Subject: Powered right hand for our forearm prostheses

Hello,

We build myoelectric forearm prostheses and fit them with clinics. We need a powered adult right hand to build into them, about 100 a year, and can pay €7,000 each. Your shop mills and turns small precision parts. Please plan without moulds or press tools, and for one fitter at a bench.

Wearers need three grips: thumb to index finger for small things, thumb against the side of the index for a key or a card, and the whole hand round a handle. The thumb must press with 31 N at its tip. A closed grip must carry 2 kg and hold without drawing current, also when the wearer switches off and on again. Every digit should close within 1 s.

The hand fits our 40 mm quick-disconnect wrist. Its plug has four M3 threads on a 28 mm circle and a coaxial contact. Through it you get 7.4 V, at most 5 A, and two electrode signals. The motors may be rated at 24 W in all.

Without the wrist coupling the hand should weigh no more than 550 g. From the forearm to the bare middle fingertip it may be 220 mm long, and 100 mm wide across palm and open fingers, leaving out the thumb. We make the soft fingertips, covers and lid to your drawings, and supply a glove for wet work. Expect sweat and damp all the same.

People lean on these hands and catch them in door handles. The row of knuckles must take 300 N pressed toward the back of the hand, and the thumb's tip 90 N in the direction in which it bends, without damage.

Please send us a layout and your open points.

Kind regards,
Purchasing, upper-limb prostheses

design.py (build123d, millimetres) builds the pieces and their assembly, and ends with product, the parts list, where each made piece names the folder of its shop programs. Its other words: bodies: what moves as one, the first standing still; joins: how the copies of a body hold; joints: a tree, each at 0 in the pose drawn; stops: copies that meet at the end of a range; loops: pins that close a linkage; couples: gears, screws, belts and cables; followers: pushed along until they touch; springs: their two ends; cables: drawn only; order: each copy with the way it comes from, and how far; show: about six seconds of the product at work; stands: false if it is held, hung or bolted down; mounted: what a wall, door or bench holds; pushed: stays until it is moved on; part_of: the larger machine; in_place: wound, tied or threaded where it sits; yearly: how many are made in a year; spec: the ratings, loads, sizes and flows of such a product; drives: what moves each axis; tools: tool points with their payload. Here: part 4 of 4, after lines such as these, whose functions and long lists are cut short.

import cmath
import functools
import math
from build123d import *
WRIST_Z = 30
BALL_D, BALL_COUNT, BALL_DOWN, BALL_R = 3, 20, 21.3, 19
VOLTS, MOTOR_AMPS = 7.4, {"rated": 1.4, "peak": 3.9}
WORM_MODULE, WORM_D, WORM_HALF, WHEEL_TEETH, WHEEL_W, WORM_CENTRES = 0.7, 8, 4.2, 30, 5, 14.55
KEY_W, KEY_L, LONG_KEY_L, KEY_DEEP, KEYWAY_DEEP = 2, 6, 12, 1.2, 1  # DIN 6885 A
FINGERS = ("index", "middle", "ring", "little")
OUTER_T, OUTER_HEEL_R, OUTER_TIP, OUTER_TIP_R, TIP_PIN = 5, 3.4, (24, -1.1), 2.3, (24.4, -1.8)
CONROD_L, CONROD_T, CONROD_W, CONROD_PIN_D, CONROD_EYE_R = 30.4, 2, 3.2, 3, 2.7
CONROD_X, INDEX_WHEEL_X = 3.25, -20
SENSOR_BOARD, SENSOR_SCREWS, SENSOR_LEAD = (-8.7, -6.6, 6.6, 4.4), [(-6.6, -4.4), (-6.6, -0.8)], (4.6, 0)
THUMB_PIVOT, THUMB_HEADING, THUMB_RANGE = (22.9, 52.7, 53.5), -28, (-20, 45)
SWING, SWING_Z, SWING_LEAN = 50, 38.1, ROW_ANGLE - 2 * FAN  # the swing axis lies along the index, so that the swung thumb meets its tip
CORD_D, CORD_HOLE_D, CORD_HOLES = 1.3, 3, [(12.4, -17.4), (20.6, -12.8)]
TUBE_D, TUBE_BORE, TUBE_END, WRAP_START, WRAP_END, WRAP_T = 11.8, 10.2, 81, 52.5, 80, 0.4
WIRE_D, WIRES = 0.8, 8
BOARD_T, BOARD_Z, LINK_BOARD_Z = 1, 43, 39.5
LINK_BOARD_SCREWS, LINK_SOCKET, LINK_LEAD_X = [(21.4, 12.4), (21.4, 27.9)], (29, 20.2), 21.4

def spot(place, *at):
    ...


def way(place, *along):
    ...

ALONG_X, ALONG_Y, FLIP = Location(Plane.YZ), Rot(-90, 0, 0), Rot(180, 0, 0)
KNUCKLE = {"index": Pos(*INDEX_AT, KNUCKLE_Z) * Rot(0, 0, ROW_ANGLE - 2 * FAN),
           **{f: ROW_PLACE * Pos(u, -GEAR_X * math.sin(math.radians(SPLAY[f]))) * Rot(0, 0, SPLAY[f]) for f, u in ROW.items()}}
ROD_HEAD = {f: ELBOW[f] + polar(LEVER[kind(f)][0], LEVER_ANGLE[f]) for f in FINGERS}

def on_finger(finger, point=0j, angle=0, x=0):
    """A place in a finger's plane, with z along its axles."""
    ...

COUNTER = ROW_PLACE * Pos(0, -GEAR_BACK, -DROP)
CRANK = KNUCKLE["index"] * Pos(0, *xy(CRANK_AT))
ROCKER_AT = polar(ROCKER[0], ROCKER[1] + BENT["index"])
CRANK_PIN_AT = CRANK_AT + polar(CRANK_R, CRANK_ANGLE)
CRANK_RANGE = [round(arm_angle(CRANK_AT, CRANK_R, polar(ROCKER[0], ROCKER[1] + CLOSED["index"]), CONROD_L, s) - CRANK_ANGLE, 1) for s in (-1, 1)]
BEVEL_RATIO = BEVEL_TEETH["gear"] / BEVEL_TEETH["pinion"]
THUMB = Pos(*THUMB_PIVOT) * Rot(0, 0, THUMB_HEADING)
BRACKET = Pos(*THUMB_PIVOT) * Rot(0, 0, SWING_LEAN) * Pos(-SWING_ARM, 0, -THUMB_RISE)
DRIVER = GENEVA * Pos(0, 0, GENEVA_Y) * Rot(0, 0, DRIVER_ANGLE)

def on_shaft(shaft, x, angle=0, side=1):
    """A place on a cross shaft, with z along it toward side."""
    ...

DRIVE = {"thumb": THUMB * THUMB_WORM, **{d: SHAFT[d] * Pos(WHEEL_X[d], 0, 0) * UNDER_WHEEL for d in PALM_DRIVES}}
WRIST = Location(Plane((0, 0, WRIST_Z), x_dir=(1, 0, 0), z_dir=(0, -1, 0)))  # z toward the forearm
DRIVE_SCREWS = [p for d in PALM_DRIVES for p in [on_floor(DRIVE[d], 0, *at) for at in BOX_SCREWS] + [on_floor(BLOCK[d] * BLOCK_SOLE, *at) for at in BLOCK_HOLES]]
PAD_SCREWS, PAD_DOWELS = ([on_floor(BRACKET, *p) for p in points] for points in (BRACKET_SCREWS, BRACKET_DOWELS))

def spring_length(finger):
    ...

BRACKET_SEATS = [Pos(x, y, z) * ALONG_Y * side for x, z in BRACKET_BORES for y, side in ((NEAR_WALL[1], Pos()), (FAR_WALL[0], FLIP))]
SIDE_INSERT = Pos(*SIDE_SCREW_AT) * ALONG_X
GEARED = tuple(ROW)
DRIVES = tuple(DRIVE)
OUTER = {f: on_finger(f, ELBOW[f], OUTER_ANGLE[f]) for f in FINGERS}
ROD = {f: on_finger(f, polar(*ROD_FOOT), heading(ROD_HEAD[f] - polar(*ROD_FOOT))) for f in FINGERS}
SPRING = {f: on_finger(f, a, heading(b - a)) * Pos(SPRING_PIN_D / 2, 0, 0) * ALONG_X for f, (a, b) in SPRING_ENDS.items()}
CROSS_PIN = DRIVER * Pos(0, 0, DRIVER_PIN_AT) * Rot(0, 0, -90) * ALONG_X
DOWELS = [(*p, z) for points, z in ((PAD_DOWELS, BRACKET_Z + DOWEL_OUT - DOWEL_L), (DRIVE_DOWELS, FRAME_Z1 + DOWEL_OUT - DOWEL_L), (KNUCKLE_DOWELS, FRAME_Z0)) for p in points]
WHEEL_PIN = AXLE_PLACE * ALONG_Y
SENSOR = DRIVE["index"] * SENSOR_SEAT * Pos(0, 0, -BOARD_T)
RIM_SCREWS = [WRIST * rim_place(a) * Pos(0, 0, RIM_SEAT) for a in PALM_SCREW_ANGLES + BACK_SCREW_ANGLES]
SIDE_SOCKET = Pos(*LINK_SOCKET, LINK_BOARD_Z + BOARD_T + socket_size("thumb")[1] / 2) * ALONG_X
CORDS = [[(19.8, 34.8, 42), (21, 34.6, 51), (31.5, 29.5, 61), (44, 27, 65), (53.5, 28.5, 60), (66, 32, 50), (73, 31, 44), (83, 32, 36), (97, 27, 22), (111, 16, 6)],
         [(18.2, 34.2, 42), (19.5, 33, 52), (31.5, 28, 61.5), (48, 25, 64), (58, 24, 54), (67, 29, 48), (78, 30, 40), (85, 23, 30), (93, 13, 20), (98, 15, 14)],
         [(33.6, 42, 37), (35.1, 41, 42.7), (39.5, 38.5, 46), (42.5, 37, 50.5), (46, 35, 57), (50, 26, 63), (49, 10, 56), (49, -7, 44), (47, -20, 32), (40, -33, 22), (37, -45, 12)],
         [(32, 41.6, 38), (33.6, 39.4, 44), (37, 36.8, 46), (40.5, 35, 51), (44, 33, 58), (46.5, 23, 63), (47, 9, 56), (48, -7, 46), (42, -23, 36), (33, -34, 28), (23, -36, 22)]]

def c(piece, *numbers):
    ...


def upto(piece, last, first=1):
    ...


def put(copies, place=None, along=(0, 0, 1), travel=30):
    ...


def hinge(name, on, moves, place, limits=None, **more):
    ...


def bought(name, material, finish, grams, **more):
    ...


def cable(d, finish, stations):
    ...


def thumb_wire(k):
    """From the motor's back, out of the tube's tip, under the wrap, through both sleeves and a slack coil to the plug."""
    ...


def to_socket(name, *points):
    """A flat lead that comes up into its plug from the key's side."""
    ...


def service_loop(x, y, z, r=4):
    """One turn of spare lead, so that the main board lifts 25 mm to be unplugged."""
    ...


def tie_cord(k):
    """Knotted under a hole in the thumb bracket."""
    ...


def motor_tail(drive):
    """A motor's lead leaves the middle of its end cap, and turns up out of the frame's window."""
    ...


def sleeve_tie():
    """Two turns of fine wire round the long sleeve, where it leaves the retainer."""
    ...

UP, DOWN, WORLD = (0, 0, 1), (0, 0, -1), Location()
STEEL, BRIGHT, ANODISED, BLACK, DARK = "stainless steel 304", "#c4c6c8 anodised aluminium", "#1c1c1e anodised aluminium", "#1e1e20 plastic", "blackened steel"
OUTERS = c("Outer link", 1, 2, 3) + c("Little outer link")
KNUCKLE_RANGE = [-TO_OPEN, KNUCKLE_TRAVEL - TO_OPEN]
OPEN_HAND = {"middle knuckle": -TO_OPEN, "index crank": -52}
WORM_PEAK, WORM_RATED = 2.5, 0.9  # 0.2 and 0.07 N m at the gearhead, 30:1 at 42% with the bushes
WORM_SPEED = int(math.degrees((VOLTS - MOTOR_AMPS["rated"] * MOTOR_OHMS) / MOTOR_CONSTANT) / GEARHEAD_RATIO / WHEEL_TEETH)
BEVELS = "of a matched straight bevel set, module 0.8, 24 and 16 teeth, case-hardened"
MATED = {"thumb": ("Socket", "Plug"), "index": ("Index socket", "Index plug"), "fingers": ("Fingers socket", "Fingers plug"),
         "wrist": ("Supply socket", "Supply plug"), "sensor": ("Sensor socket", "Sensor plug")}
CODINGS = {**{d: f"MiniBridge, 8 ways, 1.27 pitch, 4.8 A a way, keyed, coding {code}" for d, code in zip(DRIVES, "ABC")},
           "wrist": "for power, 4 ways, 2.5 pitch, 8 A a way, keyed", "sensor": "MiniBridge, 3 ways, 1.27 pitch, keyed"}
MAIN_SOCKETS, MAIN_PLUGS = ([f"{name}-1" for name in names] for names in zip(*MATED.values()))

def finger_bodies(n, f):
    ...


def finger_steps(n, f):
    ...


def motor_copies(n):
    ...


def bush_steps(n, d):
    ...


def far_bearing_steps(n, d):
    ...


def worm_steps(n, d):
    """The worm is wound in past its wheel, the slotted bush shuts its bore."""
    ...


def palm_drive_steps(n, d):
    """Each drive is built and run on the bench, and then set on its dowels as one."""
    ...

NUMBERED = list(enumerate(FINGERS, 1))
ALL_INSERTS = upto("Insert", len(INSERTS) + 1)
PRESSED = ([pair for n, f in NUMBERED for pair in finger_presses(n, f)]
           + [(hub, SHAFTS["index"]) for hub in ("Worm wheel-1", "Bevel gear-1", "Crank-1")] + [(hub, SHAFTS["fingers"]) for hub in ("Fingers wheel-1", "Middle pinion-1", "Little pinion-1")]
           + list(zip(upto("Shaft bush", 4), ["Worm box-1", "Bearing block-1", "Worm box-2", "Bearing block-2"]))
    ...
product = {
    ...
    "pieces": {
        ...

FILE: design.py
        **{name: bought(f"parallel key DIN6885 A 2 x 2 x {length}, steel C45", "steel C45", "steel", grams) for name, length, grams in (("Key", KEY_L, 0.17), ("Long key", LONG_KEY_L, 0.36))},
        "Bevel gear": bought(f"gear {BEVELS}, bore 7 with keyway", "case-hardening steel 16MnCr5", DARK, 5.6),
        "Bevel pinion": bought(f"pinion {BEVELS}, bore 4 with two flats", "case-hardening steel 16MnCr5", DARK, 2.6),
        "Magnet": bought("neodymium magnet 4 x 2, magnetised across its diameter", "neodymium", "chrome", 0.19),
        "Geneva pin": bought("hardened dowel pin 2.5 m6 x 8, steel, ISO 8734", "bearing steel 100Cr6", "steel", 0.3),
        "Rocker pin": bought("hardened dowel pin 3 m6 x 10, steel, ISO 8734", "bearing steel 100Cr6", "steel", 0.55),
        "Swing shaft": bought("hardened dowel pin 4 m6 x 26, steel, ISO 8734", "bearing steel 100Cr6", "steel", 2.55),
        "Grommet": bought("cable grommet for a 12 mm hole in a 4 mm wall", "rubber EPDM", "black rubber", 0.7),
        "Thumb wrap": bought("cloth harness tape, self-adhesive", "fabric", "#2a2a2c fabric", 0.5),
        **{name: bought("clear heat-shrink sleeve on the cable, 4.8 mm", "PVC", "clear", grams) for name, grams in (("Long wire sleeve", 0.06), ("Short wire sleeve", 0.02))},
        "Cord knot": bought("knot in the end of the braided cord", "fabric", "#26241f fabric", 0.02),
        **{socket: bought(f"board connector socket {CODINGS[lead]}, upright", "PA6", "white plastic", 0.2) for lead, (socket, _) in MATED.items()},
        **{plug: bought(f"cable connector plug {CODINGS[lead]}", "PA6", "white plastic", 0.15) for lead, (_, plug) in MATED.items()},
        "Side socket": bought(f"board connector socket {CODINGS['thumb']}, side entry", "PA6", "white plastic", 0.2),
        **{name: bought(f"slotted spring pin ISO 8752 {size}", "spring steel", "stainless steel", grams, flexible=True)  # drawn as squeezed into their holes
           for name, size, grams in (("Wheel pin", "2 x 10", 0.15), ("Cross pin", "1.5 x 8", 0.07), ("Gear pin", "1.5 x 8", 0.07), ("Follower pin", "1.5 x 6", 0.05),
                                     ("Anchor pin", "1 x 8", 0.03), ("Tip pin", "1 x 5", 0.02))},
        **{name: {"bought": size, "finish": "stainless steel"} for name, size in {
            "Wrist screw": "ISO4762 M3x8", "Bracket screw": "ISO4762 M2.5x8", "Drive screw": "ISO4762 M2.5x8", "Shell screw": "ISO4762 M2x5", "Pad screw": "ISO4762 M1.6x5",
            "Clamp screw": "ISO4762 M1.6x6", "Pan screw": "ISO7045 M1.6x4", "Lid screw": "ISO7045 M1.6x3", "Support screw": "ISO7380 M3x8",
            "Grease screw": "ISO7045 M2x3", "Stop pin": "ISO2338 3x6", "Knuckle axle": "ISO2338 3x16", "Dowel": "ISO2338 2.5x6"}.items()},
        "Insert": {"bought": "INSERT M1.6x3"},
    },
    "bodies": {
        "socket": c("Ball cage") + upto("Wrist ball", BALL_COUNT),
        "hand": ["Frame-1", "Grommet-1", "Wrist plug-1", "Wrist contact-1", "Collar-1", "Wrist plate-1", "Thumb bracket-1", "Palm shell-1", "Back shell-1", "Main board-1", "Board clip-1",
                 "Connector board-1", "Sensor board-1", "Side socket-1", *upto("Wrist screw", 8), *upto("Worm box", 2), *upto("Bearing block", 2), *upto("Drive screw", len(DRIVE_SCREWS)),
                 *c("Gearmotor", 2, 3), *c("Motor bush", 2, 3), *upto("Worm bearing outer", 6, 3), *upto("Thrust bearing outer", 6, 3), *upto("Shaft bush", 4), *upto("Swing bush", 4),
                 *upto("Knuckle support", 4), *upto("Support screw", 8), *upto("Knuckle axle", 4), *upto("Rod foot pin", 4), *upto("Bracket screw", 4), *upto("Dowel", len(DOWELS)),
                 *upto("Shell screw", 7), *upto("Pad screw", 2), *ALL_INSERTS, *upto("Pan screw", 9, 3), *upto("Lid screw", 3), *MAIN_SOCKETS, *MAIN_PLUGS, "Plug-2", *upto("Cord knot", 4)],
        "countershaft": ["Countershaft-1", "Fingers wheel-1", "Middle pinion-1", "Little pinion-1", *upto("Key", 3)],
        "crank": ["Crank shaft-1", "Worm wheel-1", "Bevel gear-1", "Long key-1", "Magnet-1", "Crank-1", "Crank pin-1"],
        "connecting rod": c("Connecting rod"),
        "geneva": ["Geneva shaft-1", "Bevel pinion-1", "Geneva driver-1", "Geneva pin-1", "Cross pin-1"],
        "carrier": ["Thumb carrier-1", "Swing shaft-1", "Geneva follower-1", "Stop pin-1", "Thumb wheel-1", "Wheel pin-1", *upto("Follower pin", 2)],
        "thumb": ["Thumb housing-1", "Lower thumb bush-1", "Upper thumb bush-1", "Grease screw-1", "Thumb tube-1", "Thumb wrap-1", "Wire retainer-1", "Long wire sleeve-1", "Short wire sleeve-1",
                  "Gearmotor-1", "Motor bush-1", *upto("Clamp screw", 2), *upto("Pan screw", 2), *upto("Worm bearing outer", 2), *upto("Thrust bearing outer", 2)],
        **{f"{d} worm": [f"Worm-{n}", f"Gearmotor shaft-{n}", *c("Worm bearing inner", 2 * n - 1, 2 * n), *c("Thrust bearing inner", 2 * n - 1, 2 * n)] for n, d in enumerate(DRIVES, 1)},
        **{body: copies for n, f in NUMBERED for body, copies in finger_bodies(n, f).items()},
    },
    # The motors' bushes get strong threadlocker; their noses and all screws in metal get a medium one, so a motor comes out without its bush.
    "joins": [*[[a, b, "press"] for a, b in PRESSED], ["Thumb housing-1", "Thumb tube-1", "clamp"], ["Thumb wrap-1", "Thumb tube-1", "glue"], ["Magnet-1", "Crank shaft-1", "glue"],
              *[[s, "Main board-1", "solder"] for s in MAIN_SOCKETS], ["Side socket-1", "Connector board-1", "solder"]],
    "joints": [
        hinge("wrist", "socket", "hand", WRIST, holds_by=["Ball cage-1", "Wrist plug-1"]),
        hinge("thumb swing", "hand", "carrier", BRACKET * ALONG_Y * FLIP, [-0.5, SWING + 0.5], holds_by=["Geneva driver-1", "Geneva follower-1"]),  # with the lock's play
        hinge("thumb bend", "carrier", "thumb", THUMB, THUMB_RANGE, after=OPEN_HAND),  # half-closed fingers stand in the way of its full bend
        hinge("index crank", "hand", "crank", on_shaft(CRANK, 0), CRANK_RANGE),
        hinge("crank pin", "crank", "connecting rod", on_finger("index", CRANK_PIN_AT, 0, CONROD_X)),
        hinge("geneva", "hand", "geneva", DRIVER),
        hinge("countershaft", "hand", "countershaft", on_shaft(COUNTER, 0)),
        *[hinge(f"{d} worm", "thumb" if d == "thumb" else "hand", f"{d} worm", DRIVE[d]) for d in DRIVES],
        *[hinge(f"{f} knuckle", "hand", f, on_finger(f), KNUCKLE_RANGE if f in GEARED else None) for f in FINGERS],
        *[hinge(f"{f} outer joint", f, f"{f} tip", OUTER[f]) for f in FINGERS],
        *[hinge(f"{f} rod", "hand", f"{f} rod", ROD[f]) for f in FINGERS],
    ],
    # Nothing moves at switch-on, so a grip is kept. The crank's angle, and with it the index and the thumb's side, is read from its absolute sensor.
    # The Hall counts of thumb and fingers are stored after every move, and stay true while the worms are locked.
    # Only on the wearer's command are these two counted afresh, from their open stops, where no held object can stand in the way.
    "stops": [*[{"joint": "thumb bend", "at": end, "between": ["Thumb housing-1", "Stop pin-1"]} for end in THUMB_RANGE],
              *[{"joint": "index crank", "at": end, "between": ["Index link-1", "Knuckle support-1"]} for end in CRANK_RANGE],
              *[{"joint": f"{f} knuckle", "at": end, "between": [f"{f.title()} link-1", f"Knuckle support-{n}"]} for n, f in NUMBERED[1:] for end in KNUCKLE_RANGE]],
    "loops": [{"between": ["connecting rod", "index"], "at": on_finger("index", ROCKER_AT, 0, CONROD_X + CONROD_T / 2).position, "axis": way(CRANK, 1, 0, 0)},
              *[{"between": [f"{f} rod", f"{f} tip"], "at": on_finger(f, ROD_HEAD[f]).position, "axis": way(KNUCKLE[f], 1, 0, 0)} for f in FINGERS]],
    "couples": [
        {"follows": "countershaft", "drive": "middle knuckle", "ratio": -1, "between": ["Middle pinion-1", "Knuckle gear-1"]},
        {"follows": "ring knuckle", "drive": "countershaft", "ratio": -1, "between": ["Knuckle gear-2", "Countershaft-1"]},
        {"follows": "little knuckle", "drive": "countershaft", "ratio": -1, "between": ["Knuckle gear-3", "Little pinion-1"]},
        {"follows": "fingers worm", "drive": "countershaft", "ratio": WHEEL_TEETH, "between": ["Worm-3", "Fingers wheel-1"]},
        {"follows": "index worm", "drive": "index crank", "ratio": WHEEL_TEETH, "between": ["Worm-2", "Worm wheel-1"]},
        {"follows": "thumb worm", "drive": "thumb bend", "ratio": WHEEL_TEETH, "between": ["Worm-1", "Thumb wheel-1"]},
        {"follows": "geneva", "drive": "index crank", "ratio": -BEVEL_RATIO, "between": ["Bevel pinion-1", "Bevel gear-1"]},
    ],
    "followers": [{"joint": "thumb swing", "between": ["Geneva follower-1", "Geneva pin-1"], "pushed": True}],
    # The third drive turns the countershaft; its torque is for all three geared knuckles together.
    "drives": [{"joint": joint, "by": motor_copies(n), "rated": WORM_RATED, "peak": WORM_PEAK, "speed": WORM_SPEED}
               for n, joint in enumerate(("thumb bend", "index crank", "middle knuckle"), 1)],
    "tools": [{"on": "Thumb tube-1", "at": spot(THUMB, WORM_CENTRES, TUBE_END, 0), "payload_kg": 1},
              *[{"on": OUTERS[k], "at": spot(OUTER[f], *OUTER_TIP), "payload_kg": 0.5} for k, f in enumerate(FINGERS[:2])]],
    # Each spring is looped round an anchor pin and a tip pin; its loops are not drawn
    "springs": [{"copy": f"{f.title()} spring-1", "from": [f, SPRING[f].position], "to": [f"{f} tip", spot(SPRING[f], 0, 0, spring_length(f))]} for f in FINGERS],
    # Rails: VBAT, 7.4 V and 5 A from the socket's protected battery through its on/off switch (the stop), the wrist contact, the wrist lead, J1 and fuse F1;
    # +3V3, 0.07 A from regulator U6, for controllers, commutators, service port, Hall sensors and the angle sensor.
    # Each motor gives 1.09 mN m an ampere: 1.4 A at rated torque, and 3.9 A for the 50 ms in which a grip is drawn tight. Its bridge bears 5 A, and its plugs 4.8 A a way.
    # The three close together on 4.2 A at most. A grip is then drawn tight one motor at a time, while the other two rest unpowered on their worms, so the rail stays under 5 A.
    # Thumb motor and Hall sensors: commutator U1, bridge U8, J2, flat lead, connector board, eight red wires.
    # Index motor and Hall sensors: U2, U9, J3, flat lead. Three-finger motor and Hall sensors: U3, U10, J4, flat lead.
    # The crank's angle sensor: sensor board, three-core lead, J5, an analogue input of U2.
    # Two electrode signals: wrist lead, J1, a divider and filter each, master controller U4. The worms lock themselves, so there are no brakes.
    # The five inner leads are flat and are given by their thickness
    "cables": [
        *[thumb_wire(k) for k in range(WIRES)],
        cable(1.1, "black rubber", to_socket("wrist", (0, 0, WRIST_Z), (0, 14, WRIST_Z), *service_loop(-1, 24, WRIST_Z), (-4.5, 33, 30.2), (-10, 38.5, 30), (-17, 46, 30), (-19.5, 53, 32), (-17, 59, 33))),
        cable(0.8, "grey plastic", to_socket("thumb", *[(LINK_LEAD_X, LINK_SOCKET[1], LINK_BOARD_Z - z) for z in (0, 1.5)], (17, 20.6, 34), (8, 23, 33), *service_loop(4, 31, 32.5),
                                             (-2, 37, 32.6), (-10, 40.5, 32.4))),
        cable(0.8, "#c8701e plastic", to_socket("index", *motor_tail("index"), *service_loop(11, 27, 23.5), (5, 33, 24.5), (-1, 38, 26), (-4.5, 43.5, 28), (-10.5, 47, 29.4))),
        cable(0.8, "#c8701e plastic", to_socket("fingers", *motor_tail("fingers"), (-17, 38, 24), *service_loop(-21, 45, 24), (-21, 50.5, 25.5), (-15.5, 53.5, 29))),
        cable(0.8, "grey plastic", to_socket("sensor", *[spot(SENSOR, *SENSOR_LEAD, -z) for z in (0, 0.6)], (-1.4, 75, 34.4), (-2.8, 66, 30.8), (-2.8, 52, 31), (1.4, 48, 31.2), (5.6, 52, 31.5), (5.6, 58.6, 31.5))),
        cable(0.25, "copper", sleeve_tie()),
        *[cable(CORD_D, "#26241f fabric", tie_cord(k)) for k in range(len(CORDS))],  # ties for the thumb's soft cover
    ],
    "order": [
        put("Frame-1"), put("Grommet-1", WRIST, DOWN, 8),
        {"group": "wrist", "steps": [put(["Wrist plug-1", "Ball cage-1", "Wrist contact-1", *upto("Wrist ball", BALL_COUNT)]), put("Collar-1", WRIST, DOWN),
                                     put("Wrist plate-1", WRIST, DOWN), put(upto("Wrist screw", 4), WRIST, DOWN)]},
        put("@wrist", WRIST), put(upto("Wrist screw", 8, 5), WRIST, DOWN, 14), put(upto("Dowel", len(DOWELS) - len(FINGERS), len(PAD_DOWELS) + 1), WORLD),
        *palm_drive_steps(2, "index"), *palm_drive_steps(3, "fingers"),
        *[step for n, f in NUMBERED for step in finger_steps(n, f)],
        put("Crank pin-1", CRANK, (1, 0, 0)),
        {"group": "carrier", "steps": [put("Thumb carrier-1"), put("Stop pin-1", WORLD), put("Geneva follower-1", DRIVER, DOWN), put(upto("Follower pin", 2), DRIVER, DOWN)]},
        {"group": "driver", "steps": [put("Geneva driver-1"), put("Geneva pin-1", DRIVER, DOWN)]},
        {"group": "geneva shaft", "steps": [put("Geneva shaft-1"), put("Bevel pinion-1", DRIVER)]},
        {"group": "bracket", "steps": [put("Thumb bracket-1"), *[put(f"Swing bush-{n}", BRACKET * seat, UP, 6) for n, seat in enumerate(BRACKET_SEATS, 1)],
                                       put("@carrier", WORLD), put("Swing shaft-1", DRIVER, DOWN, 35),
                                       {"put": ["@driver"], "path": [way(BRACKET, out, 0, -0.5) for out in (2, 30)]},
                                       put("@geneva shaft", DRIVER, UP, 35), put("Cross pin-1", CROSS_PIN, UP, 12)]},
        {"put": ["@bracket"], "path": [way(BRACKET, 0, -3, 0), way(BRACKET, 0, -3, 30)]}, put(upto("Dowel", len(PAD_DOWELS)), WORLD, DOWN), put(upto("Bracket screw", 4), WORLD),
        put("Back shell-1", WORLD, DOWN), put(c("Shell screw", 6, 7), WORLD, DOWN),
        {"group": "palm", "steps": [put("Palm shell-1"), put(ALL_INSERTS[:-1], WORLD), put(ALL_INSERTS[-1], SIDE_INSERT)]},
        put("@palm", WORLD, UP, 60), put(upto("Pad screw", 2) + upto("Lid screw", 2), WORLD), put("Lid screw-3", SIDE_INSERT),
        *[put(f"Shell screw-{n}", place, UP, 12) for n, place in enumerate(RIM_SCREWS, 1)],
        {"group": "main board", "steps": [put("Main board-1"), put(MAIN_SOCKETS, WORLD, DOWN), put(MAIN_PLUGS, WORLD, DOWN), put("Board clip-1", WORLD, (0.6, 0.8, 0), 10)]},
        {"group": "connector board", "steps": [put("Connector board-1"), put("Side socket-1", WORLD)]},
        put("@main board", WORLD), put("@connector board", WORLD), put(upto("Pan screw", 7, 3), WORLD),
        bush_steps(1, "thumb"),
        {"group": "thumb", "steps": [put("Thumb housing-1"), put("Upper thumb bush-1", WORLD, DOWN), put("Lower thumb bush-1", WORLD, DOWN), *far_bearing_steps(1, "thumb"), *worm_steps(1, "thumb"),
                                     put("Thumb tube-1", DRIVE["thumb"], UP, 60), put(upto("Clamp screw", 2), WORLD), {"put": c("Thumb wrap"), "in_place": "wound"},
                                     put("Thumb wheel-1", THUMB, (-1, 0, 0)), put("Grease screw-1", WORLD)]},
        put("@thumb", WORLD), put("Wheel pin-1", WHEEL_PIN, UP, 16), put(["Short wire sleeve-1", "Long wire sleeve-1"], WORLD), put("Wire retainer-1", WORLD), put(upto("Pan screw", 2), WORLD),
        put("Plug-2", SIDE_SOCKET, UP, 10), {"put": upto("Cord knot", 4), "in_place": "tied"},
    ],
    "show": [{"move": {**OPEN_HAND, "thumb bend": THUMB_RANGE[0]}, "seconds": 0.7},
             {"move": {"middle knuckle": 38, "index crank": 20, "thumb bend": 15}, "seconds": 1},
             {"move": {**OPEN_HAND, "thumb bend": -15}, "seconds": 1},
             {"move": {"index crank": -120}, "seconds": 0.9},
             {"move": {"index crank": -154, "thumb bend": 7}, "seconds": 0.7},
             {"move": {"index crank": -120, "thumb bend": -15}, "seconds": 0.5},
             {"move": {"middle knuckle": 0, "index crank": -142, "thumb bend": 2}, "seconds": 0.7},
             {"move": {"middle knuckle": -25, "index crank": -100, "thumb bend": -5}, "seconds": 0.6},
             {"move": {"middle knuckle": 0, "index crank": 0, "thumb bend": 0}, "seconds": 1.3}],
    "spec": {"grams": 478, "volts": VOLTS, "watts": 24,
             "loads": [{"on": "Thumb tube-1", "newtons": 31, "way": way(THUMB, 1, 0, 0), "at": spot(THUMB, WORM_CENTRES, TUBE_END, 0)}]},
}
